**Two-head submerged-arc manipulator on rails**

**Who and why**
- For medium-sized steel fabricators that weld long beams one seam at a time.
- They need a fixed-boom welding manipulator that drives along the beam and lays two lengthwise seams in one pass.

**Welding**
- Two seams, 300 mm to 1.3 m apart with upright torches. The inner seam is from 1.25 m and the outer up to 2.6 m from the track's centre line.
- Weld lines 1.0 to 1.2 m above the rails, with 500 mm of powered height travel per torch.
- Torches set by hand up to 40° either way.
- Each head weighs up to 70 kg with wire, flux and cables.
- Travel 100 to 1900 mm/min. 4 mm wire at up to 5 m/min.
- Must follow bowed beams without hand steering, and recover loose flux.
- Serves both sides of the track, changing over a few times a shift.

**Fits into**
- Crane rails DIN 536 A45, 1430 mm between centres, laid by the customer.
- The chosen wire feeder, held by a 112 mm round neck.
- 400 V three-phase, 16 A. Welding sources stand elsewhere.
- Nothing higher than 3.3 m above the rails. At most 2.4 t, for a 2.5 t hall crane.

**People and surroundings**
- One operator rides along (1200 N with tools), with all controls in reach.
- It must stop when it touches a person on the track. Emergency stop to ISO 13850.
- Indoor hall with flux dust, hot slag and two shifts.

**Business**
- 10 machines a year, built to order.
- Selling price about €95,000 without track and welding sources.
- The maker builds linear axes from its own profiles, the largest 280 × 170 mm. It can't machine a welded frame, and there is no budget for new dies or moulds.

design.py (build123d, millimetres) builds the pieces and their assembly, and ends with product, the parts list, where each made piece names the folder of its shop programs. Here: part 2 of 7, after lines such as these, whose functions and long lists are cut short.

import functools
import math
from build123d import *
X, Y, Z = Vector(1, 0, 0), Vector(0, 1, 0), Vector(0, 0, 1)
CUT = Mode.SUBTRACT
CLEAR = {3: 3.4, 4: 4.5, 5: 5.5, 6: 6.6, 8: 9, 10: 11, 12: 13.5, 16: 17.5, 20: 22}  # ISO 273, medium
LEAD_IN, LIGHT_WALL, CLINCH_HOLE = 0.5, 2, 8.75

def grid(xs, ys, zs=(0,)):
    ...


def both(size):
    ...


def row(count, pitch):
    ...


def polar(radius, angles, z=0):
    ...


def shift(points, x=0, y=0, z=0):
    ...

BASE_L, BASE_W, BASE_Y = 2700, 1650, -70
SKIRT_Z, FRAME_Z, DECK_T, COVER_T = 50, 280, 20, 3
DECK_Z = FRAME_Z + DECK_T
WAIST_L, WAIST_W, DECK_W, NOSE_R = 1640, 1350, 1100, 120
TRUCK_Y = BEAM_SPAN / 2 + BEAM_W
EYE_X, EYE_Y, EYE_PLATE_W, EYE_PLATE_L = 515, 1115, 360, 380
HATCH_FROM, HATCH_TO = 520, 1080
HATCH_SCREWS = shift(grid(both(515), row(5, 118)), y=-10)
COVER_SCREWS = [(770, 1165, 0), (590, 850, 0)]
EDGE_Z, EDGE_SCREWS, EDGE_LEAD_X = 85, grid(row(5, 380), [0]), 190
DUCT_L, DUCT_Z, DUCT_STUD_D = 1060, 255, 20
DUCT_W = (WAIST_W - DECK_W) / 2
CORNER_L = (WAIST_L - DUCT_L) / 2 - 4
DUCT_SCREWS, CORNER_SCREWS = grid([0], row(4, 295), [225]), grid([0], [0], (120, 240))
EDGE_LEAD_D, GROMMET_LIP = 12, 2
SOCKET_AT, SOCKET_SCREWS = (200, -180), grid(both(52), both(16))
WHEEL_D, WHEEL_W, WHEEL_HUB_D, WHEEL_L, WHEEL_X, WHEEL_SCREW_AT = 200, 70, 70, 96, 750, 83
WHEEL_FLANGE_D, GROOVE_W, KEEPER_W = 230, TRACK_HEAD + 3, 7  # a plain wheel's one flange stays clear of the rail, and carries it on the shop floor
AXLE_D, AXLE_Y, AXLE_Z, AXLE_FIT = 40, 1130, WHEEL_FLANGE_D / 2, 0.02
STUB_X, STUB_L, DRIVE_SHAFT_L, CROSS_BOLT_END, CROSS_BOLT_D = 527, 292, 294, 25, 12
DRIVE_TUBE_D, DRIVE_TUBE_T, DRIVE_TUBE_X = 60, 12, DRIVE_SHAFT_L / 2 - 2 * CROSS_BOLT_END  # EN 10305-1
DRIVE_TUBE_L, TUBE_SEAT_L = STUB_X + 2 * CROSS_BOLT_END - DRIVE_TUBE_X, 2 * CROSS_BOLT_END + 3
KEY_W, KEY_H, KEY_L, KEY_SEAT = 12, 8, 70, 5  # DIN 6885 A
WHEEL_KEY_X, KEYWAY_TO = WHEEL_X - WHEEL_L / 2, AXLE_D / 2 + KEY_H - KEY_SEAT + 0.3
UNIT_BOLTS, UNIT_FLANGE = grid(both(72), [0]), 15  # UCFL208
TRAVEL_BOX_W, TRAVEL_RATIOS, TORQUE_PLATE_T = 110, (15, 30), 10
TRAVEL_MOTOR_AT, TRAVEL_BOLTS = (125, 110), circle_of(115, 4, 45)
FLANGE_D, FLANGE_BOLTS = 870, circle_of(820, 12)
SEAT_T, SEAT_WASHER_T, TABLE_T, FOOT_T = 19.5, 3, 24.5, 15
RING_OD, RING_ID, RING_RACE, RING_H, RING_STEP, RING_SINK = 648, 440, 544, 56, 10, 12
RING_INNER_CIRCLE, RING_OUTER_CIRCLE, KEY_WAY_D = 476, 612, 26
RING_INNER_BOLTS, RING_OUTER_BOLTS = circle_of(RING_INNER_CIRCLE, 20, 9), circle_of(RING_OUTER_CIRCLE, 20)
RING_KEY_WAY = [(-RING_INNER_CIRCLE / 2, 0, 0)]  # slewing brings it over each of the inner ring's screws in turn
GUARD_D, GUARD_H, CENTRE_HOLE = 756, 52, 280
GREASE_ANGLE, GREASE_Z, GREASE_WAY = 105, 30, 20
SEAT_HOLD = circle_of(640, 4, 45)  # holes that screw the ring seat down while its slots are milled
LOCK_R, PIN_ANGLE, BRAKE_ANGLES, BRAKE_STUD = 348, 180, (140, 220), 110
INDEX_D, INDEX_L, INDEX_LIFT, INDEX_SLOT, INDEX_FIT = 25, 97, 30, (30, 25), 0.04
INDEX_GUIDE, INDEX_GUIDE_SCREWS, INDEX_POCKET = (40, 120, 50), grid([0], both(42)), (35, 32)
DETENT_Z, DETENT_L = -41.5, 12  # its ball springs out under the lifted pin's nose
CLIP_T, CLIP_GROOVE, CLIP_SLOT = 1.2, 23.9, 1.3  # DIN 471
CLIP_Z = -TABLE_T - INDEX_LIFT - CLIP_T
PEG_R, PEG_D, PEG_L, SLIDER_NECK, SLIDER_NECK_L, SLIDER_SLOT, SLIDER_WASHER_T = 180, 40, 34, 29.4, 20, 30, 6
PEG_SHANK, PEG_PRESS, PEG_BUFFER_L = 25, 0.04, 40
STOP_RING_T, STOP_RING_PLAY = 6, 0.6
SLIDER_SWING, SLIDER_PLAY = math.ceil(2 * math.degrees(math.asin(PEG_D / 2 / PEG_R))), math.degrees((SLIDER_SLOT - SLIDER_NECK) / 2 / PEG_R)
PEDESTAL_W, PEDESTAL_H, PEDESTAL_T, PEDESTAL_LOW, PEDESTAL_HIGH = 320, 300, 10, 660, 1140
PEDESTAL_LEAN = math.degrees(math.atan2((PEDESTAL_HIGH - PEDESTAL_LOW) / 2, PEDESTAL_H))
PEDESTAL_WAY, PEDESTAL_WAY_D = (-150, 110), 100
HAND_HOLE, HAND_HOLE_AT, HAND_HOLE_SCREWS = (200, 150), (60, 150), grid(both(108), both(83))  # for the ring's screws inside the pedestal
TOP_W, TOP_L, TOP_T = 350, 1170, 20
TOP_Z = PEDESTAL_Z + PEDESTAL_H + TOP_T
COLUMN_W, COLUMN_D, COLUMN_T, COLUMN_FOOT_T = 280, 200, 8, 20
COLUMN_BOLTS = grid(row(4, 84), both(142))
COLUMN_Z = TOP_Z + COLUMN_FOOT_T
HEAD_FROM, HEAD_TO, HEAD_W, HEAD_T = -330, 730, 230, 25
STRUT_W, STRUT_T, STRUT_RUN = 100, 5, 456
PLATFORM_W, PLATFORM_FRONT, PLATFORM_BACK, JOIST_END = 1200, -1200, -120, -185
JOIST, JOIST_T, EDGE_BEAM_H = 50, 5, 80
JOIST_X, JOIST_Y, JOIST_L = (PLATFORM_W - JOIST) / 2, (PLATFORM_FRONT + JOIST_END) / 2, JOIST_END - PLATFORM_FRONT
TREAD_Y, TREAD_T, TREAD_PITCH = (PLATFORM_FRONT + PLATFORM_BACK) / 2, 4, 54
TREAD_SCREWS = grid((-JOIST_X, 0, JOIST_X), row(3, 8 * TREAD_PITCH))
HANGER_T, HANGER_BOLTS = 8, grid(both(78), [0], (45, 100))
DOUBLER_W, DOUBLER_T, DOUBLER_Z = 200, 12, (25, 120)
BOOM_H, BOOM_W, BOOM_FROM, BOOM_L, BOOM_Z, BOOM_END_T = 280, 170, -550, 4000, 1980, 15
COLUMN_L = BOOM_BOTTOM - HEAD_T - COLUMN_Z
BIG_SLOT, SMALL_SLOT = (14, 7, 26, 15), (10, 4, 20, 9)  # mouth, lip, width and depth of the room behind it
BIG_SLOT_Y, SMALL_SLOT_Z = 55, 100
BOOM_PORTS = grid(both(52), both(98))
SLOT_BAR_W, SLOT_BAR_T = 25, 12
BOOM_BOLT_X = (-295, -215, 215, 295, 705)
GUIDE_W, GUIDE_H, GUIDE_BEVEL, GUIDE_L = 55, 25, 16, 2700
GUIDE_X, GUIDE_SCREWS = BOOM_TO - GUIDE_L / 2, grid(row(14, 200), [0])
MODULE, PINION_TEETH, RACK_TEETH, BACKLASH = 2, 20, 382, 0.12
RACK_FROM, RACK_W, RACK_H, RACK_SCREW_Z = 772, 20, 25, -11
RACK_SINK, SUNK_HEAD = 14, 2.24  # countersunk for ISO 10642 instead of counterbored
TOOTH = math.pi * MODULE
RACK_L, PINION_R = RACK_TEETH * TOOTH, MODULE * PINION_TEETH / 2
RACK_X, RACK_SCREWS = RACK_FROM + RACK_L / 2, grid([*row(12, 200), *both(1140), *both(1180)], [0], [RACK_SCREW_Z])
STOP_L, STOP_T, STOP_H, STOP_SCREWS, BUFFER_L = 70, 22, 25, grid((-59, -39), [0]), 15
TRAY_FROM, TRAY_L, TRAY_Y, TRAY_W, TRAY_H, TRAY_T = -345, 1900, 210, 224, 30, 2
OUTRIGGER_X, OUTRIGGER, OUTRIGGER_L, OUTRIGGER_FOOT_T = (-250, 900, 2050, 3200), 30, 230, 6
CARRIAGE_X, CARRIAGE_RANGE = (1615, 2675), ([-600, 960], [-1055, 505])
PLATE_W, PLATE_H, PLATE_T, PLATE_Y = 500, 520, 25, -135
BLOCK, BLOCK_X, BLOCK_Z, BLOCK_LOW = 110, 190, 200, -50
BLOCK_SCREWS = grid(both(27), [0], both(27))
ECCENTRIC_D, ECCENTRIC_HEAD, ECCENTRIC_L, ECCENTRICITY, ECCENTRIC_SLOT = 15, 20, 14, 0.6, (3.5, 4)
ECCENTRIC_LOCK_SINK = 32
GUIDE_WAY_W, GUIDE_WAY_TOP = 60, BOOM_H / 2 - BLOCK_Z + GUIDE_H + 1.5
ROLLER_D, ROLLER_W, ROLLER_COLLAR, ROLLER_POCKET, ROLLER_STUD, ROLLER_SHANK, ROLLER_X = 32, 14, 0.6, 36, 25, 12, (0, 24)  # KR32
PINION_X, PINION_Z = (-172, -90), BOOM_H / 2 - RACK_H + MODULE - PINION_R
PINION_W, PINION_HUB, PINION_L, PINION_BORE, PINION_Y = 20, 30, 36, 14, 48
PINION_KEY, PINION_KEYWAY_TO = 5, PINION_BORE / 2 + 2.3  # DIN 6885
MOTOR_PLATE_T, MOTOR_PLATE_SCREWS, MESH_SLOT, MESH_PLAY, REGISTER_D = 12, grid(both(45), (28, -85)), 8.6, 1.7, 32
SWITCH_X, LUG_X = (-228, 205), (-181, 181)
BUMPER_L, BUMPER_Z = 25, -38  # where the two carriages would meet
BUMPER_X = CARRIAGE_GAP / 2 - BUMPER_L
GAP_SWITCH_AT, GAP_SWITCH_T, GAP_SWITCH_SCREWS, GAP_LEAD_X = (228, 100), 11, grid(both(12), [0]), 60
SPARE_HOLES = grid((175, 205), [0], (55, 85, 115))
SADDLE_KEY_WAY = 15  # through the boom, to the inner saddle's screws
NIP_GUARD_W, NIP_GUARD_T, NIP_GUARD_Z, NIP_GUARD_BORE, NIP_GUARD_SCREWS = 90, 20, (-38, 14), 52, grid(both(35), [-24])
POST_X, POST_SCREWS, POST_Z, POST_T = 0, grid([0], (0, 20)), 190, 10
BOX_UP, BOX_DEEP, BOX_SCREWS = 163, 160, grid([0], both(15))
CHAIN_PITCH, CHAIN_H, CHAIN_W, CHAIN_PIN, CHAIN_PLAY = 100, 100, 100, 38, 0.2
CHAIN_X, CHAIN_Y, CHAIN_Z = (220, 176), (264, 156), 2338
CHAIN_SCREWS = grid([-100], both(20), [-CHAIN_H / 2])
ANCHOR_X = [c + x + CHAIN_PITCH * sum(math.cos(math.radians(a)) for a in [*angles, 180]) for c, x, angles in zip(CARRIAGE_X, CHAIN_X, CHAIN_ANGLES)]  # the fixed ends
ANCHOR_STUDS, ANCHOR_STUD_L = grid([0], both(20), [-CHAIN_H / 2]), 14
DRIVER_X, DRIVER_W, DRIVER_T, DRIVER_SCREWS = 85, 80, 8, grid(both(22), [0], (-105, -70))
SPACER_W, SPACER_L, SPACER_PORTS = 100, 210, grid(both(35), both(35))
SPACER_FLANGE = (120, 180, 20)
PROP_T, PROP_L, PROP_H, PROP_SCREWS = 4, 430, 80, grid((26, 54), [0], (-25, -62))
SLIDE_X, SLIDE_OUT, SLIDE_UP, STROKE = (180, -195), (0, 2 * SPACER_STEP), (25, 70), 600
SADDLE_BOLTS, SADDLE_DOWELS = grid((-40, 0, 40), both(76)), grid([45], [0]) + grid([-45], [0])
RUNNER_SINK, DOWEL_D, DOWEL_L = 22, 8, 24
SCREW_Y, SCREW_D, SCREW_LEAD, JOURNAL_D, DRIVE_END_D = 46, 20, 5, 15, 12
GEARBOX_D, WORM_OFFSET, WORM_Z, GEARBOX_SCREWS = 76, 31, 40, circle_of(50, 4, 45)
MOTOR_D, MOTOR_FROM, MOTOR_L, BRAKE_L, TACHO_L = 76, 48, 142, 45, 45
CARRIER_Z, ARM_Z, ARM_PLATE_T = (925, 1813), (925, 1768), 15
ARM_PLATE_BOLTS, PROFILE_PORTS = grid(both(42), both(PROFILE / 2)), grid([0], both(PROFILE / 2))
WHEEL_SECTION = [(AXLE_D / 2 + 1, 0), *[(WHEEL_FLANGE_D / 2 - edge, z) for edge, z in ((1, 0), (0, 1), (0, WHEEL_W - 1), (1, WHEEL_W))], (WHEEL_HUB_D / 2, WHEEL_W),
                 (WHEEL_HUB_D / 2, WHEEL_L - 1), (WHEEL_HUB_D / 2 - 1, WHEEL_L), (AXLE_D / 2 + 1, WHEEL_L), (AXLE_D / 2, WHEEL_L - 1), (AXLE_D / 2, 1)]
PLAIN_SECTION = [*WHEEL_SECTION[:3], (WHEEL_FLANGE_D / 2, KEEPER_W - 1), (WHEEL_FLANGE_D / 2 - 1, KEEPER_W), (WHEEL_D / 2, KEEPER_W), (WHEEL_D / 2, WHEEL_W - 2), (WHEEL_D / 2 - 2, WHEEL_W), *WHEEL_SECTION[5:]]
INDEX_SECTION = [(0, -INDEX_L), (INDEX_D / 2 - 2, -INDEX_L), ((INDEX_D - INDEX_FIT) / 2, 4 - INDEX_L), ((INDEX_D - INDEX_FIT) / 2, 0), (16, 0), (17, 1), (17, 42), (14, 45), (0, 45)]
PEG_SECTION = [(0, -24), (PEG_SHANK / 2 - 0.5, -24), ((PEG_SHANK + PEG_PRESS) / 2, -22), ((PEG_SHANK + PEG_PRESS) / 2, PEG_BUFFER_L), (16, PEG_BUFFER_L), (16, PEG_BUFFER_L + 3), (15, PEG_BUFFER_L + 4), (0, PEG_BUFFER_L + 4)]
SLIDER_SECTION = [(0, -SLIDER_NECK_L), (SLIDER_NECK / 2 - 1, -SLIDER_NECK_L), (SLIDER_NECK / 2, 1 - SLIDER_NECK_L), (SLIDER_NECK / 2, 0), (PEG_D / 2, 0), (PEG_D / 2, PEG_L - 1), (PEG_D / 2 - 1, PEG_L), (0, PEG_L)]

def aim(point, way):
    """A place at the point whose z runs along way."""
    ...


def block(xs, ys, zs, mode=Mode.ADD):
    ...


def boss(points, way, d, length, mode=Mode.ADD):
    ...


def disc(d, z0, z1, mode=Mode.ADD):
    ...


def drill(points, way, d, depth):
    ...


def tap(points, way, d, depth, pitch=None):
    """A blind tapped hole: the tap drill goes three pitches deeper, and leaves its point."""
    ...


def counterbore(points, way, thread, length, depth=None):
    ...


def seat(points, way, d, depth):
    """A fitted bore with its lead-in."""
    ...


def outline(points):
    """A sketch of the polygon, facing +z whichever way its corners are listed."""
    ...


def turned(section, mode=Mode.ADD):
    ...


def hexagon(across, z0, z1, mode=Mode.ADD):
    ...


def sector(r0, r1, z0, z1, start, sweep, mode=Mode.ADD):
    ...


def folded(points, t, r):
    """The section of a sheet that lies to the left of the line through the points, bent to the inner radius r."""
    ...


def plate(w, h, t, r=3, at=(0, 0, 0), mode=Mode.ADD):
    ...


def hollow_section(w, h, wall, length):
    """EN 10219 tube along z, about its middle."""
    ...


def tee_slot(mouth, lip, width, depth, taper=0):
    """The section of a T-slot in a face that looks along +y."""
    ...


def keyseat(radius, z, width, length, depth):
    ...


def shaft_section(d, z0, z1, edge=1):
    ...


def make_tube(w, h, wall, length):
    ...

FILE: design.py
def make_torque_plate():
    reach = AXLE_Y - TRUCK_Y
    with BuildPart() as part:
        extrude(outline([(-65, -60), (65, -60), (reach, 0), (reach, 160), (-65, 65)]), TORQUE_PLATE_T)
        disc(AXLE_D + 24, 0, TORQUE_PLATE_T, CUT)
        drill(TRAVEL_BOLTS, Z, CLEAR[8], TORQUE_PLATE_T)
    return part.part


def make_duct_stud():
    with BuildPart() as part:
        disc(DUCT_STUD_D, COVER_T - DUCT_W, 0)
        tap([(0, 0, 0)], -Z, 8, 16)
    return part.part


def make_duct(length=DUCT_L, top=DUCT_Z, screws=DUCT_SCREWS):
    with BuildPart() as part:
        extrude(Plane.XZ * folded([(0, SKIRT_Z), (0, top), (1 - DUCT_W, top)], COVER_T, COVER_T), length / 2, both=True)
        drill(screws, -X, CLEAR[8], COVER_T)
    return part.part


def make_corner_cover():
    return make_duct(CORNER_L, DECK_Z + COVER_T, CORNER_SCREWS)


def make_end_cover():
    top = DECK_Z + COVER_T
    with BuildPart() as part:
        extrude(Plane.YZ * folded([(BASE_L / 2, SKIRT_Z), (BASE_L / 2, top), (WAIST_L / 2, top)], COVER_T, NOSE_R - COVER_T), BASE_W / 2 - COVER_T, both=True)
        block(both(DECK_W / 2 + 2), (0, HATCH_TO + 2), (DECK_Z, top), CUT)
        drill(grid(both(EYE_X), [EYE_Y], [top]), -Z, CLEAR[20], COVER_T)
        drill([(side * x, y, top) for x, y, _ in COVER_SCREWS for side in both(1)], -Z, CLEAR[8], COVER_T)
        drill(shift(EDGE_SCREWS, y=BASE_L / 2, z=EDGE_Z), -Y, CLEAR[5], COVER_T)
        drill([(EDGE_LEAD_X, BASE_L / 2, EDGE_Z)], -Y, EDGE_LEAD_D, COVER_T)
    return part.part


def make_cover_side():
    with BuildPart() as part:
        with BuildSketch() as sketch:
            Rectangle((BASE_L - WAIST_L) / 2, DECK_Z + COVER_T - SKIRT_Z, align=Align.MIN)
            fillet(sketch.vertices().group_by(Axis.X)[-1].sort_by(Axis.Y)[-1], NOSE_R)
        extrude(amount=COVER_T)
    return part.part


def make_cover_back():
    with BuildPart() as part:
        plate((BASE_W - WAIST_W) / 2, DECK_Z - SKIRT_Z, COVER_T, 0)
    return part.part


def make_hatch(socket=False):
    with BuildPart() as part:
        plate(DECK_W, HATCH_TO - HATCH_FROM, COVER_T)
        drill(HATCH_SCREWS, Z, CLEAR[8], COVER_T)
        if socket:
            plate(82, 36, COVER_T, at=(*SOCKET_AT, 0), mode=CUT)
            drill(shift(SOCKET_SCREWS, *SOCKET_AT), Z, CLEAR[4], COVER_T)
    return part.part


def make_drive_hatch():
    return make_hatch(socket=True)


def make_base_socket():
    with BuildPart() as part:
        plate(116, 46, 5)
        plate(92, 43, 75, 6)
        plate(80, 33, 69, 4, mode=CUT)
        plate(84, 36, 22, at=(0, 0, 8))  # the inserts
        boss([(-40, 0, 48)], -X, 36, 35)
        drill([(-30, 0, 48)], -X, 24, 45)
        for x in both(30):  # locking levers
            block((x - 8, x + 8), (21.5, 26), (14, 42))
            block((x - 8, x + 8), (-26, -21.5), (14, 42))
        drill(SOCKET_SCREWS, Z, CLEAR[4], 5)
    return part.part


def make_edge_rail():
    with BuildPart() as part:
        block(both(BASE_W / 2 - 5), (0, 12), both(16))
        drill(EDGE_SCREWS, Y, 5, 10)
        drill([(EDGE_LEAD_X, 0, 0)], Y, 20, 3)
    return part.part


def make_safety_edge():
    with BuildPart() as part:
        with BuildSketch(Plane.YZ) as sketch:
            Polygon((12, -16), (32, -15), (68, -4), (68, 2), (32, 15), (12, 16), align=None)
            fillet(sketch.vertices().group_by(Axis.X)[1], 30)
            with Locations((28, 0)):
                Circle(10, mode=CUT)
        extrude(amount=BASE_W / 2 - 5, both=True)
    return part.part


def make_wheel(groove=False):
    with BuildPart() as part:
        turned(WHEEL_SECTION if groove else PLAIN_SECTION)
        if groove:
            sector(WHEEL_D / 2, WHEEL_FLANGE_D / 2, (WHEEL_W - GROOVE_W) / 2, (WHEEL_W + GROOVE_W) / 2, 0, 360, CUT)
        block((0, KEYWAY_TO), both(KEY_W / 2), (0, WHEEL_L), CUT)
        drill([(0, 0, WHEEL_SCREW_AT)], -X, 10, WHEEL_HUB_D / 2)
    return part.part


def make_guide_wheel():
    return make_wheel(groove=True)


def make_stub_axle():
    with BuildPart() as part:
        turned(shaft_section(AXLE_D - AXLE_FIT, 0, STUB_L))
        keyseat(AXLE_D / 2, WHEEL_KEY_X - STUB_X, KEY_W, KEY_L, KEY_SEAT)
        drill([(AXLE_D / 2, 0, CROSS_BOLT_END)], -X, CROSS_BOLT_D, AXLE_D)
    return part.part


def make_drive_shaft():
    with BuildPart() as part:
        turned(shaft_section(AXLE_D - AXLE_FIT, *both(DRIVE_SHAFT_L / 2)))
        keyseat(AXLE_D / 2, 0, KEY_W, KEY_L, KEY_SEAT)
        drill(grid([AXLE_D / 2], [0], both(DRIVE_SHAFT_L / 2 - CROSS_BOLT_END)), -X, CROSS_BOLT_D, AXLE_D)
    return part.part


def make_drive_tube():
    """Each end has a seat for a shaft, and a reamed hole for its shoulder screw."""
    with BuildPart() as part:
        disc(DRIVE_TUBE_D, 0, DRIVE_TUBE_L)
        disc(DRIVE_TUBE_D - 2 * DRIVE_TUBE_T, 0, DRIVE_TUBE_L, CUT)
        disc(AXLE_D, 0, TUBE_SEAT_L, CUT)
        disc(AXLE_D, DRIVE_TUBE_L - TUBE_SEAT_L, DRIVE_TUBE_L, CUT)
        chamfer([face.inner_wires()[0].edge() for face in (part.faces().sort_by(Axis.Z)[k] for k in (0, -1))], LEAD_IN)
        drill(grid([DRIVE_TUBE_D / 2], [0], (CROSS_BOLT_END, DRIVE_TUBE_L - CROSS_BOLT_END)), -X, CROSS_BOLT_D, DRIVE_TUBE_D)
    return part.part


def make_cross_bolt():
    with BuildPart() as part:  # ISO 7379
        turned(shaft_section(10, -DRIVE_TUBE_D - 16, 0, LEAD_IN))
        disc(CROSS_BOLT_D - AXLE_FIT, -DRIVE_TUBE_D, 0)
        turned([(0, 0), (9, 0), (9, 8), (8, 9), (0, 9)])
        hexagon(6, 4, 9, CUT)
    return part.part


def make_bearing_housing():
    with BuildPart() as part:
        with BuildSketch():
            Circle(50)
            with Locations(*UNIT_BOLTS):
                Circle(15.5)
            Polygon((79, -13.5), (79, 13.5), (24, 43.5), (-24, 43.5), (-79, 13.5), (-79, -13.5), (-24, -43.5), (24, -43.5), align=None)
        extrude(amount=UNIT_FLANGE)
        turned([(0, UNIT_FLANGE), (49, UNIT_FLANGE), (46, 36), (0, 36)])
        boss([(0, 44, 26)], Y, 7, 12)  # grease nipple
        turned([(0, 0), (36, 0), (36, 11), (26, 11), (26, 17), (30, 21), (26, 25), (26, 31), (36, 31), (36, 36), (0, 36)], CUT)
        drill(UNIT_BOLTS, Z, 16, UNIT_FLANGE)
    return part.part


def make_bearing_insert():
    with BuildPart() as part:
        turned([(AXLE_D / 2, 2), (25.95, 2), (25.95, 17), (29.95, 21), (25.95, 25), (25.95, 51.2), (AXLE_D / 2, 51.2)])
    return part.part


def make_travel_gearbox():
    """Two worm stages; z is the axle."""
    half, (x, y) = TRAVEL_BOX_W / 2, TRAVEL_MOTOR_AT
    with BuildPart() as part:
        plate(160, 185, TRAVEL_BOX_W, 25, at=(0, 20, -half))
        plate(92, 110, 84, 12, at=(x - 2, y - 25, -42))
        boss([(x, y, 42)], Z, 120, 13)
        disc(60.1, -half, half, CUT)
        disc(128, -16, 16, CUT)
        drill([(-70, 75, 0)], X, 28.2, 225)
        drill([(x - 11, 75, 0)], X, 58, 22)
        drill([(x, y, -34)], Z, 16.1, 89)
        drill(shift(TRAVEL_BOLTS, z=-half), Z, 8, 18)
    return part.part


def make_travel_worm():
    """The first stage's wheel on the second stage's worm."""
    with BuildPart() as part:
        disc(28, -69.9, 154.9)
        disc(53, TRAVEL_MOTOR_AT[0] - 10, TRAVEL_MOTOR_AT[0] + 10)
    return part.part


def make_travel_hub():
    half = TRAVEL_BOX_W / 2
    with BuildPart() as part:
        disc(60, -half, half)
        disc(121, -15.9, 15.9)
        disc(AXLE_D, -half, half, CUT)
        block((0, KEYWAY_TO), both(KEY_W / 2), both(half), CUT)
    return part.part


def make_travel_motor():
    with BuildPart() as part:  # IEC 71, B14
        turned([(0, 0), (60, 0), (60, 10), (56, 14), (56, 190), (0, 190)])
        with BuildSketch(Plane.XY.offset(25)):
            with PolarLocations(59, 20):
                Rectangle(12, 3)
        extrude(amount=150)
        block((-100, -50), both(38), (50, 130))
        disc(16.1, 0, 190, CUT)
        disc(63, 35, 155, CUT)
    return part.part


def make_travel_rotor():
    with BuildPart() as part:
        disc(16, -88, 260)
        disc(62, 35.1, 154.9)
    return part.part


def make_shaft_unit(d, length, bore, through=True):
    """A brake, tachometer or encoder on a motor's rear shaft."""
    with BuildPart() as part:
        disc(d, 0, length)
        fillet(part.edges().group_by(Axis.Z)[-1], 2 if through else 8)
        disc(bore + 0.2, 0, length if through else length - 8, CUT)
        boss([(0, d / 2 - 3, length / 2)], Y, 14, 9)
    return part.part


# ---- Slewing joint

def make_ring_seat():
    with BuildPart() as part:
        disc(FLANGE_D, 0, SEAT_T)
        disc(CENTRE_HOLE, 0, SEAT_T, CUT)
        drill(FLANGE_BOLTS, Z, CLEAR[16], SEAT_T)
        drill(RING_INNER_BOLTS, Z, 16, SEAT_T)
        drill(SEAT_HOLD, Z, CLEAR[6], SEAT_T)
        with BuildSketch():
            with PolarLocations(LOCK_R, 4):  # radial slots take the index pin wherever the ring is centred
                SlotOverall(*INDEX_SLOT)
            with BuildLine(mode=Mode.PRIVATE) as way:
                CenterArc((0, 0), PEG_R, 180 - SLIDER_SWING + SLIDER_PLAY, 2 * (SLIDER_SWING - SLIDER_PLAY))
            SlotArc(way.edge(), SLIDER_SLOT)
        extrude(amount=SEAT_T, mode=CUT)
    return part.part


def race_line(gap):
    r, middle = RING_RACE / 2 + gap, RING_H / 2
    return [(r - 5, middle - 10), (r + 5, middle), (r - 5, middle + 10)]


def make_inner_ring():
    top = RING_H - RING_STEP
    with BuildPart() as part:
        turned([(RING_ID / 2, 0), (race_line(0)[0][0], 0), *race_line(0), (race_line(0)[0][0], top), (RING_ID / 2, top)])
        counterbore(shift(RING_INNER_BOLTS, z=top), -Z, 16, top, RING_SINK)
    return part.part


def make_outer_ring():
    race = race_line(0.1)
    with BuildPart() as part:
        turned([(RING_OD / 2, RING_STEP), (race[0][0], RING_STEP), *race, (race[0][0], RING_H), (RING_OD / 2, RING_H)])
        drill(shift(RING_OUTER_BOLTS, z=RING_H), -Z, 16, 32)
        boss(polar(RING_OD / 2 - 2, [GREASE_ANGLE], GREASE_Z), X.rotate(Axis.Z, GREASE_ANGLE), 7, 12)  # grease nipple
    return part.part


def make_turntable():
    with BuildPart() as part:
        disc(FLANGE_D, 0, TABLE_T)
        disc(CENTRE_HOLE, 0, TABLE_T, CUT)
        drill(FLANGE_BOLTS, Z, CLEAR[16], TABLE_T)
        drill(RING_KEY_WAY, Z, KEY_WAY_D, TABLE_T)
        drill(RING_OUTER_BOLTS, Z, CLEAR[16], TABLE_T)
        drill(shift(INDEX_GUIDE_SCREWS, *polar(LOCK_R, [PIN_ANGLE])[0]), Z, 16, TABLE_T)
        drill(polar(LOCK_R, [PIN_ANGLE]), Z, INDEX_D, TABLE_T)
        drill(polar(LOCK_R, BRAKE_ANGLES), Z, 16, TABLE_T)
        drill([(PEG_R, 0, 0)], Z, PEG_SHANK, TABLE_T)
    return part.part


def make_ring_guard():
    with BuildPart() as part:
        disc(GUARD_D, 0, GUARD_H)
        disc(GUARD_D - 2 * COVER_T, 0, GUARD_H, CUT)
        drill([(0, 0, GREASE_Z + GUARD_H - RING_H)], X, GREASE_WAY, GUARD_D)
    return part.part


def make_rolled_band(d, t, height):
    with BuildPart() as part:
        disc(d, 0, height)
        disc(d - 2 * t, 0, height, CUT)
    return part.part


def make_index_pin():
    with BuildPart() as part:
        turned(INDEX_SECTION)
        disc(INDEX_D, CLIP_Z, CLIP_Z + CLIP_SLOT, CUT)
        disc(CLIP_GROOVE, CLIP_Z, CLIP_Z + CLIP_SLOT)
    return part.part


def make_index_guide():
    """Hangs under the turntable and carries the pin to within 6 of the ring seat."""
    w, length, h = INDEX_GUIDE
    with BuildPart() as part:
        block(both(w / 2), both(length / 2), (-h, 0))
        disc(INDEX_D, -h, 0, CUT)
        drill([(0, 0, 0)], -Z, *INDEX_POCKET)
        counterbore(shift(INDEX_GUIDE_SCREWS, z=-h), Z, 16, h)
        drill([(0, 0, DETENT_Z)], -X, 5, w / 2)
    return part.part


def make_detent():
    with BuildPart() as part:
        turned(shaft_section(5, 0.2, DETENT_L + 0.2, LEAD_IN))
        with Locations((0, 0, 1.5)):
            Sphere(1.5)
        hexagon(2.5, DETENT_L - 2, DETENT_L + 1, CUT)
    return part.part


def make_circlip(groove, band):
    r = groove / 2
    with BuildPart() as part:
        with BuildSketch():
            with Locations((0, 0.6)):
                Circle(r + band - 0.6)
            with Locations((0, -r - 1)):
                RectangleRounded(12, 5.5, 1.5)
            Circle(r, mode=CUT)
            Rectangle(4, groove, align=(Align.CENTER, Align.MAX), mode=CUT)
            with Locations(*grid(both(4), [-r - 1.6])):
                Circle(1, mode=CUT)
        extrude(amount=CLIP_T)
    return part.part


def make_slew_peg():
    with BuildPart() as part:
        turned(PEG_SECTION)
    return part.part


def make_hole_plug(d):
    """A rubber stopper, drawn at its free size, which is 5 % over its hole."""
    r = 1.05 * d / 2
    with BuildPart() as part:
        turned([(0, -10), (d / 2 - 1, -10), (r, -7), (r, 0), (r + 2, 0), (r + 1, 1.5), (0, 1.5)])
    return part.part


def make_stop_ring():
    """Turns in the slewing ring's bore and keeps the slider upright."""
    with BuildPart() as part:
        disc(RING_ID - STOP_RING_PLAY, 0, STOP_RING_T)
        disc(CENTRE_HOLE, 0, STOP_RING_T, CUT)
        drill([(-PEG_R, 0, 0)], Z, PEG_D + 0.2, STOP_RING_T)
    return part.part


def make_stop_slider():
    with BuildPart() as part:
        turned(SLIDER_SECTION)
        disc(CLEAR[16], -SLIDER_NECK_L, PEG_L, CUT)
    return part.part


# ---- Pedestal, column and platform

def make_pedestal_foot():
    with BuildPart() as part:
        disc(FLANGE_D, 0, FOOT_T)
        disc(CENTRE_HOLE - 20, 0, FOOT_T, CUT)
        drill(FLANGE_BOLTS, Z, CLEAR[16], FOOT_T)
        drill(RING_OUTER_BOLTS + RING_KEY_WAY, Z, KEY_WAY_D, FOOT_T)
        drill(polar(LOCK_R, BRAKE_ANGLES), Z, 22, FOOT_T)
        drill(polar(LOCK_R, [PIN_ANGLE]), Z, 36, FOOT_T)
    return part.part


def make_pedestal_side(cable_way=False):
    with BuildPart() as part:
        extrude(outline([(-PEDESTAL_LOW / 2, 0), (PEDESTAL_LOW / 2, 0), (PEDESTAL_HIGH / 2, PEDESTAL_H), (-PEDESTAL_HIGH / 2, PEDESTAL_H)]), PEDESTAL_T)
        if cable_way:
            drill([(*PEDESTAL_WAY, 0)], Z, PEDESTAL_WAY_D, PEDESTAL_T)
            plate(*HAND_HOLE, PEDESTAL_T, 40, at=(*HAND_HOLE_AT, 0), mode=CUT)
            drill(shift(HAND_HOLE_SCREWS, *HAND_HOLE_AT), Z, 6, PEDESTAL_T)
    return part.part


def make_pedestal_cable_side():
    return make_pedestal_side(cable_way=True)


def make_pedestal_cover():
    with BuildPart() as part:
        plate(HAND_HOLE[0] + 40, HAND_HOLE[1] + 40, COVER_T, 10)
        drill(HAND_HOLE_SCREWS, Z, CLEAR[6], COVER_T)
    return part.part


def make_pedestal_end():
    with BuildPart() as part:
        plate(PEDESTAL_W - 2 * PEDESTAL_T, round(PEDESTAL_H / math.cos(math.radians(PEDESTAL_LEAN))) - PEDESTAL_T, PEDESTAL_T, 0)
    return part.part


def make_pedestal_top():
    with BuildPart() as part:
        plate(TOP_W, TOP_L, TOP_T, 5)
        disc(140, 0, TOP_T, CUT)
        drill(COLUMN_BOLTS, Z, 16, TOP_T)
    return part.part


def make_column_foot():
    with BuildPart() as part:
        plate(TOP_W, TOP_W, COLUMN_FOOT_T, 10)
        disc(140, 0, COLUMN_FOOT_T, CUT)
        drill(COLUMN_BOLTS, Z, CLEAR[16], COLUMN_FOOT_T)
    return part.part


def make_column():
    middle = COLUMN_Z + COLUMN_L / 2
    with BuildPart() as part:
        hollow_section(COLUMN_W, COLUMN_D, COLUMN_T, COLUMN_L)
        drill(shift(HANGER_BOLTS, y=-COLUMN_D / 2, z=TOP_Z + JOIST - middle), Y, CLEAR[12], COLUMN_T)
        drill([(-COLUMN_W / 2, y, z + up - middle) for z in ARM_Z for y, up, _ in ARM_PLATE_BOLTS], X, 8, COLUMN_T)
    return part.part


def make_column_doubler():
    """Welded inside the column's wall; it has the threads of the platform's bolts."""
    with BuildPart() as part:
        block(both(DOUBLER_W / 2), (0, DOUBLER_T), DOUBLER_Z)
        drill(HANGER_BOLTS, Y, 12, DOUBLER_T)
    return part.part


def make_column_head():
    with BuildPart() as part:
        plate(HEAD_TO - HEAD_FROM, HEAD_W, HEAD_T, 10, at=((HEAD_FROM + HEAD_TO) / 2, 0, 0))
        drill(grid(BOOM_BOLT_X, both(BIG_SLOT_Y)), Z, CLEAR[12], HEAD_T)
    return part.part


def make_strut():
    half = STRUT_RUN / math.sqrt(2)
    with BuildPart() as part:
        hollow_section(STRUT_W, STRUT_W, STRUT_T, 2 * (half + STRUT_W))
        for end in both(1):
            split(bisect_by=Plane((0, 0, end * half), z_dir=(1, 0, -end)))
        drill([(-STRUT_W / 2, 0, 0)], X, 6.6, STRUT_T)  # vent for welding
    return part.part


def make_platform_beam(height=JOIST):
    with BuildPart() as part:
        hollow_section(JOIST, height, JOIST_T, JOIST_L)
        drill([(0, height / 2, JOIST_Y - TREAD_Y - y) for x, y, _ in TREAD_SCREWS if x == 0], -Y, 5, JOIST_T)
    return part.part


def make_rung():
    with BuildPart() as part:
        hollow_section(JOIST, JOIST, JOIST_T, JOIST_X - JOIST)
        drill([(0, -JOIST / 2, 0)], Y, 4.5, JOIST_T)  # vent for welding
    return part.part


def make_tube_cap(height=JOIST):
    with BuildPart() as part:
        plate(JOIST, height, JOIST_T, 2 * JOIST_T)
    return part.part


def make_platform_hanger():
    with BuildPart() as part:
        extrude(Plane.YZ * folded([(JOIST_END + COLUMN_D / 2, -HANGER_T - 6), (0, -HANGER_T - 6), (0, 130)], HANGER_T, 10), 110, both=True)
        drill(HANGER_BOLTS, -Y, CLEAR[12], HANGER_T)
    return part.part


def make_tread_plate():
    spots = [Pos(x, y, TREAD_T) * Rot(0, 0, 45 if (i + k) % 2 else -45) for i, x in enumerate(row(21, TREAD_PITCH)) for k, y in enumerate(row(20, TREAD_PITCH))]
    with BuildPart() as lozenge:
        extrude(outline([(-28, 0), (0, -6), (28, 0), (0, 6)]), 1.5)
    with BuildPart() as part:
        plate(PLATFORM_W, PLATFORM_BACK - PLATFORM_FRONT, TREAD_T)
        drill(TREAD_SCREWS, Z, CLEAR[5], TREAD_T)
    return Part([part.part.fuse(*[spot * lozenge.part for spot in spots], glue=True)])


# ---- Boom

def boom_section():
    with BuildSketch(mode=Mode.PRIVATE) as sketch:
        RectangleRounded(BOOM_W, BOOM_H, 2)
        with Locations(*grid(both(BOOM_W / 2), [0])):
            Rectangle(4, 150, mode=CUT)
        for turn in (0, 180):
            with Locations(*[Rot(0, 0, turn) * Pos(y, BOOM_H / 2) for y in both(BIG_SLOT_Y)]):
                add(tee_slot(*BIG_SLOT), mode=CUT)
            with Locations(*[Rot(0, 0, turn + 90) * Pos(z, BOOM_W / 2) for z in both(SMALL_SLOT_Z)]):
                add(tee_slot(*SMALL_SLOT), mode=CUT)
            with Locations(Rot(0, 0, turn)):  # three cells
                Polygon((76, 36), (76, 72), (66, 83), (42, 86), (35, 111), (35, 132), (-35, 132), (-35, 111), (-42, 86), (-66, 83), (-76, 72), (-76, 36), align=None, mode=CUT)
        RectangleRounded(152, 60, 5, mode=CUT)
        with Locations(*BOOM_PORTS):
            Circle(8.5 / 2, mode=CUT)
    return sketch.sketch


def make_boom():
    """Runs along z; x is across it and y is up."""
    with BuildPart() as part:
        extrude(boom_section(), BOOM_L)
        drill(BOOM_PORTS, Z, 10, 25)
        drill(shift(BOOM_PORTS, z=BOOM_L), -Z, 10, 25)
        drill([(-BOOM_W / 2, BOOM_H / 2 + z, RACK_X + x - BOOM_FROM) for x, _, z in RACK_SCREWS], X, 6, BOOM_W / 2 - BIG_SLOT_Y)
        drill([(-BOOM_W / 2, z, CARRIAGE_X[0] + SLIDE_X[0] + x - BOOM_FROM) for x, z, _ in SADDLE_BOLTS], X, SADDLE_KEY_WAY, BOOM_W)
    return part.part


def make_boom_end():
    with BuildPart() as part:
        plate(BOOM_W, BOOM_H, BOOM_END_T)
        counterbore(shift(BOOM_PORTS, z=BOOM_END_T), -Z, 10, BOOM_END_T)
    return part.part


def make_slot_bar(length=40, holes=((0, 0, 0),), thread=10):
    with BuildPart() as part:
        block(both(length / 2), both(SLOT_BAR_W / 2), (-SLOT_BAR_T, 0))
        drill(holes, -Z, thread, SLOT_BAR_T)
    return part.part


def make_guide_slot_bar():
    return make_slot_bar(GUIDE_L - 10, GUIDE_SCREWS)


def make_column_slot_bar():
    return make_slot_bar(HEAD_TO - HEAD_FROM, shift(grid(BOOM_BOLT_X, [0]), -(HEAD_FROM + HEAD_TO) / 2), 12)


def make_guide():
    half = [(GUIDE_W / 2, 0), (GUIDE_W / 2, GUIDE_H - GUIDE_BEVEL), (GUIDE_W / 2 - GUIDE_BEVEL, GUIDE_H)]
    with BuildPart() as part:
        extrude(Plane.YZ * outline(half + [(-y, z) for y, z in half[::-1]]), GUIDE_L / 2, both=True)
        counterbore(shift(GUIDE_SCREWS, z=GUIDE_H), -Z, 10, GUIDE_H)
    return part.part


def make_rack():
    slope, depth = math.tan(math.radians(20)), 2.25 * MODULE
    wide = TOOTH / 4 + MODULE * slope
    gaps = [(x + u, v - RACK_H) for x in row(RACK_TEETH, TOOTH) for u, v in ((-wide, 0), (depth * slope - wide, depth), (wide - depth * slope, depth), (wide, 0))]
    with BuildPart() as part:
        extrude(Plane.XZ * outline([(-RACK_L / 2, -RACK_H), *gaps, (RACK_L / 2, -RACK_H), (RACK_L / 2, 0), (-RACK_L / 2, 0)]), RACK_W)
        with Locations(*[aim(p, -Y) for p in shift(RACK_SCREWS, y=-RACK_W)]):
            CounterSinkHole(CLEAR[6] / 2, RACK_SINK / 2, RACK_W, 90)
    return part.part


def make_stop_block():
    """Its striking face lies on x = 0."""
    with BuildPart() as part:
        block((-STOP_L, 0), both(STOP_H / 2), (0, STOP_T))
        counterbore(shift(STOP_SCREWS, z=STOP_T), -Z, 8, STOP_T)
        tap([(0, 0, STOP_T / 2)], -X, 6, 20)
    return part.part


def make_buffer(length=BUFFER_L):
    with BuildPart() as part:
        turned([(0, -18), (3, -18), (3, 0), (10, 0), (10, length - 2), (8, length), (0, length)])
    return part.part


def make_chain_tray():
    with BuildPart() as part:
        extrude(Plane.YZ * folded([(-TRAY_W / 2, TRAY_H), (-TRAY_W / 2, 0), (TRAY_W / 2, 0), (TRAY_W / 2, TRAY_H)], TRAY_T, TRAY_T), TRAY_L, dir=X)
        drill([(x - TRAY_FROM - TRAY_L, y - TRAY_Y + v, 0) for x, y in zip(ANCHOR_X, CHAIN_Y) for _, v, _ in ANCHOR_STUDS], Z, CLEAR[6], TRAY_T)
    return part.part


def make_tray_divider():
    with BuildPart() as part:
        block((0, TRAY_L), both(TRAY_T / 2), (TRAY_T, TRAY_H))
    return part.part


def make_outrigger():
    return make_tube(OUTRIGGER, OUTRIGGER, LIGHT_WALL, OUTRIGGER_L)


def make_outrigger_foot():
    with BuildPart() as part:
        plate(45, 2 * SMALL_SLOT_Z + 36, OUTRIGGER_FOOT_T)
        drill(grid([0], both(SMALL_SLOT_Z)), Z, CLEAR[8], OUTRIGGER_FOOT_T)
    return part.part


# ---- Carriages

def roller_places():
    """Each roller's seat in its block; z runs out along the stud, parallel to the guide's flank."""
    places = []
    for side, x in zip(both(1), ROLLER_X):
        normal, out = Vector(0, side, 1).normalized(), Vector(0, side, -1).normalized()
        flank = Vector(x, -BIG_SLOT_Y - PLATE_Y - PLATE_T + side * (GUIDE_W - GUIDE_BEVEL) / 2, BOOM_H / 2 - BLOCK_Z + GUIDE_H - GUIDE_BEVEL / 2)
        places.append((flank + normal * (ROLLER_D / 2) - out * (ROLLER_W / 2 + ROLLER_COLLAR), out))
    return places

def make_carriage_plate(k=0):
    corners = grid(both(BLOCK_X), [0], both(BLOCK_Z))
    side = 1 if k else -1
    with BuildPart() as part:
        with BuildSketch(Plane.XZ):
            RectangleRounded(PLATE_W, PLATE_H, 3)
        extrude(amount=-PLATE_T)
        counterbore([p for corner in corners for p in shift(BLOCK_SCREWS, *corner)], Y, 12, PLATE_T)
        seat(corners, Y, ECCENTRIC_D, PLATE_T)
        for edge in both(1):  # set screws lock the eccentric pins
            mouths = grid([edge * PLATE_W / 2], [PLATE_T / 2], both(BLOCK_Z))
            drill(mouths, -X * edge, CLEAR[8], ECCENTRIC_LOCK_SINK)
            drill(mouths, -X * edge, 8, PLATE_W / 2 - BLOCK_X)
        drill([(PINION_X[k], 0, PINION_Z)], Y, 50, PLATE_T)
        drill([(PINION_X[k] - v, 0, PINION_Z + u) for u, v, _ in MOTOR_PLATE_SCREWS], Y, 8, PLATE_T)
        drill([(SLIDE_X[k] + x, 0, z) for x, z, _ in SADDLE_BOLTS], Y, 8 if SLIDE_OUT[k] else CLEAR[8], PLATE_T)
        drill([(SLIDE_X[k] + x, 0, z) for x, z, _ in SADDLE_DOWELS], Y, DOWEL_D, PLATE_T)
        drill([(SWITCH_X[k], 0, -SMALL_SLOT_Z)], Y, 12, PLATE_T)
        drill([(LUG_X[k] + side * x, 0, -SMALL_SLOT_Z) for x, _, _ in STOP_SCREWS], Y, 8, PLATE_T)
        drill([(-side * (BUMPER_X + x), 0, BUMPER_Z) for x, _, _ in STOP_SCREWS], Y, 8, PLATE_T)
        drill([(PINION_X[k] + x, 0, PINION_Z + z) for x, z, _ in NIP_GUARD_SCREWS], Y, 6, PLATE_T)
        drill([(POST_X, 0, POST_Z + z) for _, z, _ in POST_SCREWS], Y, 6, PLATE_T)
        drill(shift(DRIVER_SCREWS, DRIVER_X, 0, CHAIN_Z - CHAIN_H / 2 - BOOM_Z), Y, 8, PLATE_T)
        if SLIDE_OUT[k]:
            drill(shift(PROP_SCREWS, SLIDE_X[k] + SPACER_FLANGE[0] / 2 + 1, 0, -SPACER_FLANGE[0] / 2), Y, 8, PLATE_T)
            tap(SPARE_HOLES, Y, 5, 10)
        else:
            tap([(GAP_SWITCH_AT[0] + x, PLATE_T, GAP_SWITCH_AT[1]) for x, _, _ in GAP_SWITCH_SCREWS], -Y, 3, 7)
            drill([(GAP_LEAD_X, 0, GAP_SWITCH_AT[1])], Y, 11, PLATE_T)
    return part.part


def make_outer_carriage_plate():
    return make_carriage_plate(1)


def make_roller_block():
    with BuildPart() as part:
        block(both(BLOCK / 2), (0, BLOCK), (BLOCK_LOW, BLOCK_LOW + BLOCK))
        block(both(BLOCK / 2), [(BLOCK + side) / 2 for side in both(GUIDE_WAY_W)], (BLOCK_LOW, GUIDE_WAY_TOP), CUT)
        for point, out in roller_places():
            drill([point], out, ROLLER_POCKET, BLOCK / 2 + 10)
            tap([point], -out, 12, ROLLER_STUD + 2, 1.5)  # its mouth is a plain 12 H7 seat for the stud's shank
        tap(BLOCK_SCREWS, Y, 12, 22)
        seat([(ECCENTRICITY, 0, 0)], Y, ECCENTRIC_HEAD, ECCENTRIC_L + 0.1)
    return part.part


def make_eccentric_pin():
    with BuildPart() as part:
        turned(shaft_section(ECCENTRIC_HEAD - 0.03, -ECCENTRIC_L, 2 * LEAD_IN, LEAD_IN))
        disc(ECCENTRIC_HEAD, 0, PLATE_T, CUT)
        boss([(-ECCENTRICITY, 0, 0)], Z, ECCENTRIC_D - 0.03, PLATE_T)
        block(both(ECCENTRIC_HEAD / 2), both(ECCENTRIC_SLOT[0] / 2), (PLATE_T - ECCENTRIC_SLOT[1], PLATE_T), CUT)
    return part.part


def make_roller_stud():
    top = ROLLER_COLLAR + ROLLER_W
    with BuildPart() as part:
        turned([(0, -ROLLER_STUD), (5, -ROLLER_STUD), (6, 1 - ROLLER_STUD), (6, -ROLLER_SHANK), (5.99, -ROLLER_SHANK), (5.99, 0), (10, 0), (10, 2), (8, 2), (8, top - 2), (10, top - 2), (10, top), (0, top)])
        hexagon(6, top - 5, top, CUT)
    return part.part


def make_roller():
    top = ROLLER_COLLAR + ROLLER_W
    with BuildPart() as part:
        turned([(10.1, ROLLER_COLLAR), (ROLLER_D / 2, ROLLER_COLLAR), (ROLLER_D / 2, top), (10.1, top), (10.1, top - 2.05), (8.02, top - 2.05), (8.02, 2.05), (10.1, 2.05)])
    return part.part


def make_pinion():
    base, root, tip = PINION_R * math.cos(math.radians(20)), PINION_R - 1.25 * MODULE, PINION_R + MODULE
    involute = lambda r: math.tan(math.acos(base / r)) - math.acos(base / r)
    half = lambda r: (TOOTH / 2 - BACKLASH) / (2 * PINION_R) + involute(PINION_R) - involute(max(r, base))
    flank = lambda r, side: (r * math.cos(half(r)), side * r * math.sin(half(r)))
    with BuildPart() as part:
        with BuildSketch(mode=Mode.PRIVATE) as tooth:
            with BuildLine():
                for side in both(1):
                    Line(flank(root - 1, side), flank(base, side))
                    ThreePointArc(flank(base, side), flank(PINION_R + 0.2, side), flank(tip, side))
                Line(flank(root - 1, -1), flank(root - 1, 1))
                ThreePointArc(flank(tip, -1), (tip, 0), flank(tip, 1))
            make_face()
        with BuildSketch():
            Circle(root)
            with PolarLocations(0, PINION_TEETH):
                add(tooth.sketch)
        extrude(amount=PINION_W)
        disc(PINION_HUB, PINION_W, PINION_L)
        seat([(0, 0, PINION_L)], -Z, PINION_BORE, PINION_L)
        block((0, PINION_KEYWAY_TO), both(PINION_KEY / 2), (0, PINION_L), CUT)
        drill([(0, 0, (PINION_W + PINION_L) / 2)], -X, 5, PINION_HUB / 2)
    return part.part


def make_nip_guard():
    """Fills the gap between plate and boom round the pinion, up to the rack's teeth."""
    with BuildPart() as part:
        low, high = NIP_GUARD_Z
        plate(NIP_GUARD_W, high - low, NIP_GUARD_T, 4, at=(0, (low + high) / 2, 0))
        disc(NIP_GUARD_BORE, 0, NIP_GUARD_T, CUT)
        block(both(NIP_GUARD_BORE / 2), (0, high), (0, NIP_GUARD_T), CUT)
        counterbore(shift(NIP_GUARD_SCREWS, z=NIP_GUARD_T), -Z, 6, NIP_GUARD_T)
    return part.part


def make_motor_plate():
    with BuildPart() as part:
        plate(114, 137, MOTOR_PLATE_T, 6, at=(0, sum(p[1] for p in MOTOR_PLATE_SCREWS) / 4, 0))
        seat([(0, 0, MOTOR_PLATE_T)], -Z, REGISTER_D, MOTOR_PLATE_T)
        counterbore(GEARBOX_SCREWS, Z, 5, MOTOR_PLATE_T)
        with BuildSketch():  # the slots set the pinion's mesh
            with Locations(*MOTOR_PLATE_SCREWS):
                SlotCenterToCenter(2 * MESH_PLAY, MESH_SLOT)
        extrude(amount=MOTOR_PLATE_T, mode=CUT)
    return part.part


def make_gearbox(hand):
    """Its face lies on z = 0 and the worm runs along x, on the side that hand gives."""
    worm = (0, hand * WORM_OFFSET, WORM_Z)
    with BuildPart() as part:
        r = GEARBOX_D / 2
        turned([(0, 0), (r - 3, 0), (r - 3, 10), (r, 12), (r, 68), (r - 4, 72), (20, 72), (20, 76), (0, 76)])
        boss(shift([worm], -34), X, 34, 34 + MOTOR_FROM)
        boss(shift([worm], MOTOR_FROM - 8), X, MOTOR_D - 4, 8)
        if hand < 0:
            disc(REGISTER_D - 0.04, -3, 0)
        disc(25, -3, 70, CUT)
        disc(52, WORM_Z - 8, WORM_Z + 8, CUT)
        drill(shift([worm], -28), X, 13.1, 28 + MOTOR_FROM)
        drill(GEARBOX_SCREWS, Z, 5, 12)
    return part.part


def make_worm_wheel(hollow):
    with BuildPart() as part:
        disc(24.94, 0, 69)
        disc(48, WORM_Z - 7.95, WORM_Z + 7.95)
        if hollow:
            disc(DRIVE_END_D, 0, 69, CUT)
            block((0, DRIVE_END_D / 2 + 1.8), both(2), (0, 69), CUT)
        else:
            end = -MOTOR_PLATE_T - PINION_Y
            disc(20, end + PINION_L, 0)
            turned(shaft_section(PINION_BORE - 0.02, end, 0, LEAD_IN))
            block((0, PINION_BORE / 2 + 2), both(2.48), (end + 3, end + PINION_L - 3))
    return part.part


def make_dc_motor():
    r = MOTOR_D / 2
    with BuildPart() as part:
        turned([(0, 0), (r, 0), (r, 14), (r - 1.5, 14), (r - 1.5, MOTOR_L - 34), (r, MOTOR_L - 34), (r, MOTOR_L - 3), (r - 3, MOTOR_L), (0, MOTOR_L)])
        boss([(-r - 2, 0, MOTOR_L - 18)], X, 16, MOTOR_D + 4)  # brush caps
        boss([(0, r - 4, MOTOR_L - 18)], Y, 16, 12)
        plate(30, 16, MOTOR_L - 24, 4, at=(0, -r, 20))  # cover over the leads
        disc(13.1, 0, MOTOR_L, CUT)
        disc(47, 16, MOTOR_L - 14, CUT)
    return part.part


def make_dc_rotor(tail):
    with BuildPart() as part:
        disc(13, -MOTOR_FROM - 27, MOTOR_L + tail)
        disc(46, 16.1, MOTOR_L - 36)
        disc(26, MOTOR_L - 36, MOTOR_L - 14.1)
    return part.part


def make_track_switch():
    with BuildPart() as part:
        disc(12, -PLATE_T - 1, 0)
        plate(34, 40, 20, 5)
    return part.part


def make_gap_switch():
    """Looks along the boom at the other carriage's nip guard."""
    with BuildPart() as part:
        plate(32, 20, GAP_SWITCH_T, 1.5)
        drill(GAP_SWITCH_SCREWS, Z, CLEAR[3], GAP_SWITCH_T)
    return part.part


def make_box_post():
    with BuildPart() as part:
        plate(25, BOX_UP + 42, POST_T, at=(0, (BOX_UP + 12) / 2, 0))
        drill(POST_SCREWS, Z, CLEAR[6], POST_T)
        drill(shift(BOX_SCREWS, y=BOX_UP), Z, CLEAR[5], POST_T)
    return part.part


def make_case(w, h, depth, screws, thread, floor=12):
    """A closed box with a lid's seam, tapped from behind."""
    with BuildPart() as part:
        plate(w, h, depth - 11, 5)
        plate(w - 2, h - 2, depth - 5, 4)
        plate(w, h, 10, 5, at=(0, 0, depth - 10))
        chamfer(part.edges().group_by(Axis.Z)[-1], 1.5)
        drill(screws, Z, thread, floor)
    return part.part


def make_chain_driver(k=0):
    """Reaches from the plate's back over the boom to the chain."""
    reach, x = CHAIN_Y[k] - PLATE_Y - PLATE_T, CHAIN_X[k] - DRIVER_X
    with BuildPart() as part:
        extrude(Plane.YZ * folded([(reach + 40, 0), (0, 0), (0, -122)], DRIVER_T, 12), DRIVER_W / 2, both=True)
        plate(60, 80, DRIVER_T, 0, at=(x + CHAIN_SCREWS[0][0], reach, -DRIVER_T))
        drill(DRIVER_SCREWS, Y, CLEAR[8], DRIVER_T)
        drill(shift(CHAIN_SCREWS, x, reach, CHAIN_H / 2), -Z, CLEAR[6], DRIVER_T)
    return part.part


def make_outer_chain_driver():
    return make_chain_driver(1)


def make_chain_link(end=False):
    """Two cranked side plates and their cross bars; the link runs from x = -pitch to the pivot at 0."""
    r, half = CHAIN_H / 2, CHAIN_W / 2
    with BuildPart() as part:
        with BuildSketch(Plane.XZ.offset(half - 14)):
            with Locations((-CHAIN_PITCH / 2, 0)):
                SlotCenterToCenter(CHAIN_PITCH, CHAIN_H - 2)
                Rectangle(CHAIN_PITCH - 44, CHAIN_H)
        extrude(amount=14)
        extrude(Plane.XZ.offset(half - 7) * outline([(0, 0), (-31, r), (r, r), (r, -r), (-31, -r)]), 7, mode=CUT)
        drill([(0, -half, 0)], Y, CHAIN_H - 1, 7)
        drill([(0, -half, 0)], Y, 24, 14)
        if not end:
            extrude(Plane.XZ.offset(half - 14) * outline([(-CHAIN_PITCH + x, z) for x, z in [(0, 0), (31, r), (-r, r), (-r, -r), (31, -r)]]), 7, mode=CUT)
            drill([(-CHAIN_PITCH, 7 - half, 0)], Y, CHAIN_H - 1, 7)
            drill([(-CHAIN_PITCH, -half, 0)], Y, 24, 14)
        else:
            drill([(-CHAIN_PITCH, -half, 0)], Y, 10, 14)
        mirror(about=Plane.XZ)
        block((-CHAIN_PITCH / 2 - 10, -CHAIN_PITCH / 2 + 10), both(half - 14), (r - 8, r))
        block((-CHAIN_PITCH - 20 if end else -CHAIN_PITCH / 2 - 10, -CHAIN_PITCH / 2 + 10), both(half - 14), (-r, 7 - r))
        if end:
            drill(CHAIN_SCREWS, Z, CLEAR[6], 7)
    return part.part


def make_chain_anchor():
    """A link with a floor and two studs, which go through the tray."""
    link, floor = make_chain_link(), -CHAIN_H / 2 - CHAIN_PLAY
    with BuildPart() as part:
        add(link)
        block((-CHAIN_PITCH / 2, 20), both(CHAIN_W / 2 - 14), (floor, floor + 7))
        boss(ANCHOR_STUDS, -Z, 6, ANCHOR_STUD_L)
    return part.part


def make_chain_pin():
    with BuildPart() as part:
        turned([(0, -14), (12, -14), (12, 0), (CHAIN_PIN / 2, 0), (CHAIN_PIN / 2 - 1, 2), (0, 2)])
    return part.part


def spacer_section():
    with BuildSketch(mode=Mode.PRIVATE) as sketch:
        RectangleRounded(SPACER_W, SPACER_W, 3)
        with Locations(*[Rot(0, 0, turn) * Pos(0, SPACER_W / 2) for turn in (0, 90, 180, 270)]):
            add(tee_slot(*SMALL_SLOT), mode=CUT)
        RectangleRounded(62, 62, 20, mode=CUT)
        with Locations(*SPACER_PORTS):
            Circle(8.5 / 2, mode=CUT)
    return sketch.sketch


def make_spacer():
    with BuildPart() as part:
        extrude(spacer_section(), SPACER_L)
        drill(SPACER_PORTS, Z, 10, 30)
        drill(shift(SPACER_PORTS, z=SPACER_L), -Z, 10, 30)
    return part.part


def make_spacer_flange():
    with BuildPart() as part:
        plate(*SPACER_FLANGE)
        counterbore(SPACER_PORTS, Z, 10, SPACER_FLANGE[2])
        drill(SADDLE_BOLTS, Z, CLEAR[8], SPACER_FLANGE[2])
        drill(SADDLE_DOWELS, Z, DOWEL_D, SPACER_FLANGE[2])
    return part.part


def make_spacer_prop():
    """A gusset with a foot on the carriage and a shelf under the spacers' middle flanges."""
    with BuildPart() as part:
        extrude(Plane.XY.offset(-PROP_H) * folded([(70, 0), (0, 0), (0, -40)], PROP_T, PROP_T), PROP_H - 10, dir=Z)
        extrude(Plane.XZ.offset(40) * folded([(PROP_T, -PROP_H), (PROP_T, 0), (-100, 0)], PROP_T, PROP_T), PROP_L - 40, dir=-Y)
        extrude(Plane.YZ * outline([(-200, -PROP_H), (-PROP_L, -PROP_H), (-PROP_L, -40)]), PROP_T, mode=CUT)
        drill(PROP_SCREWS, -Y, CLEAR[8], PROP_T)
    return part.part
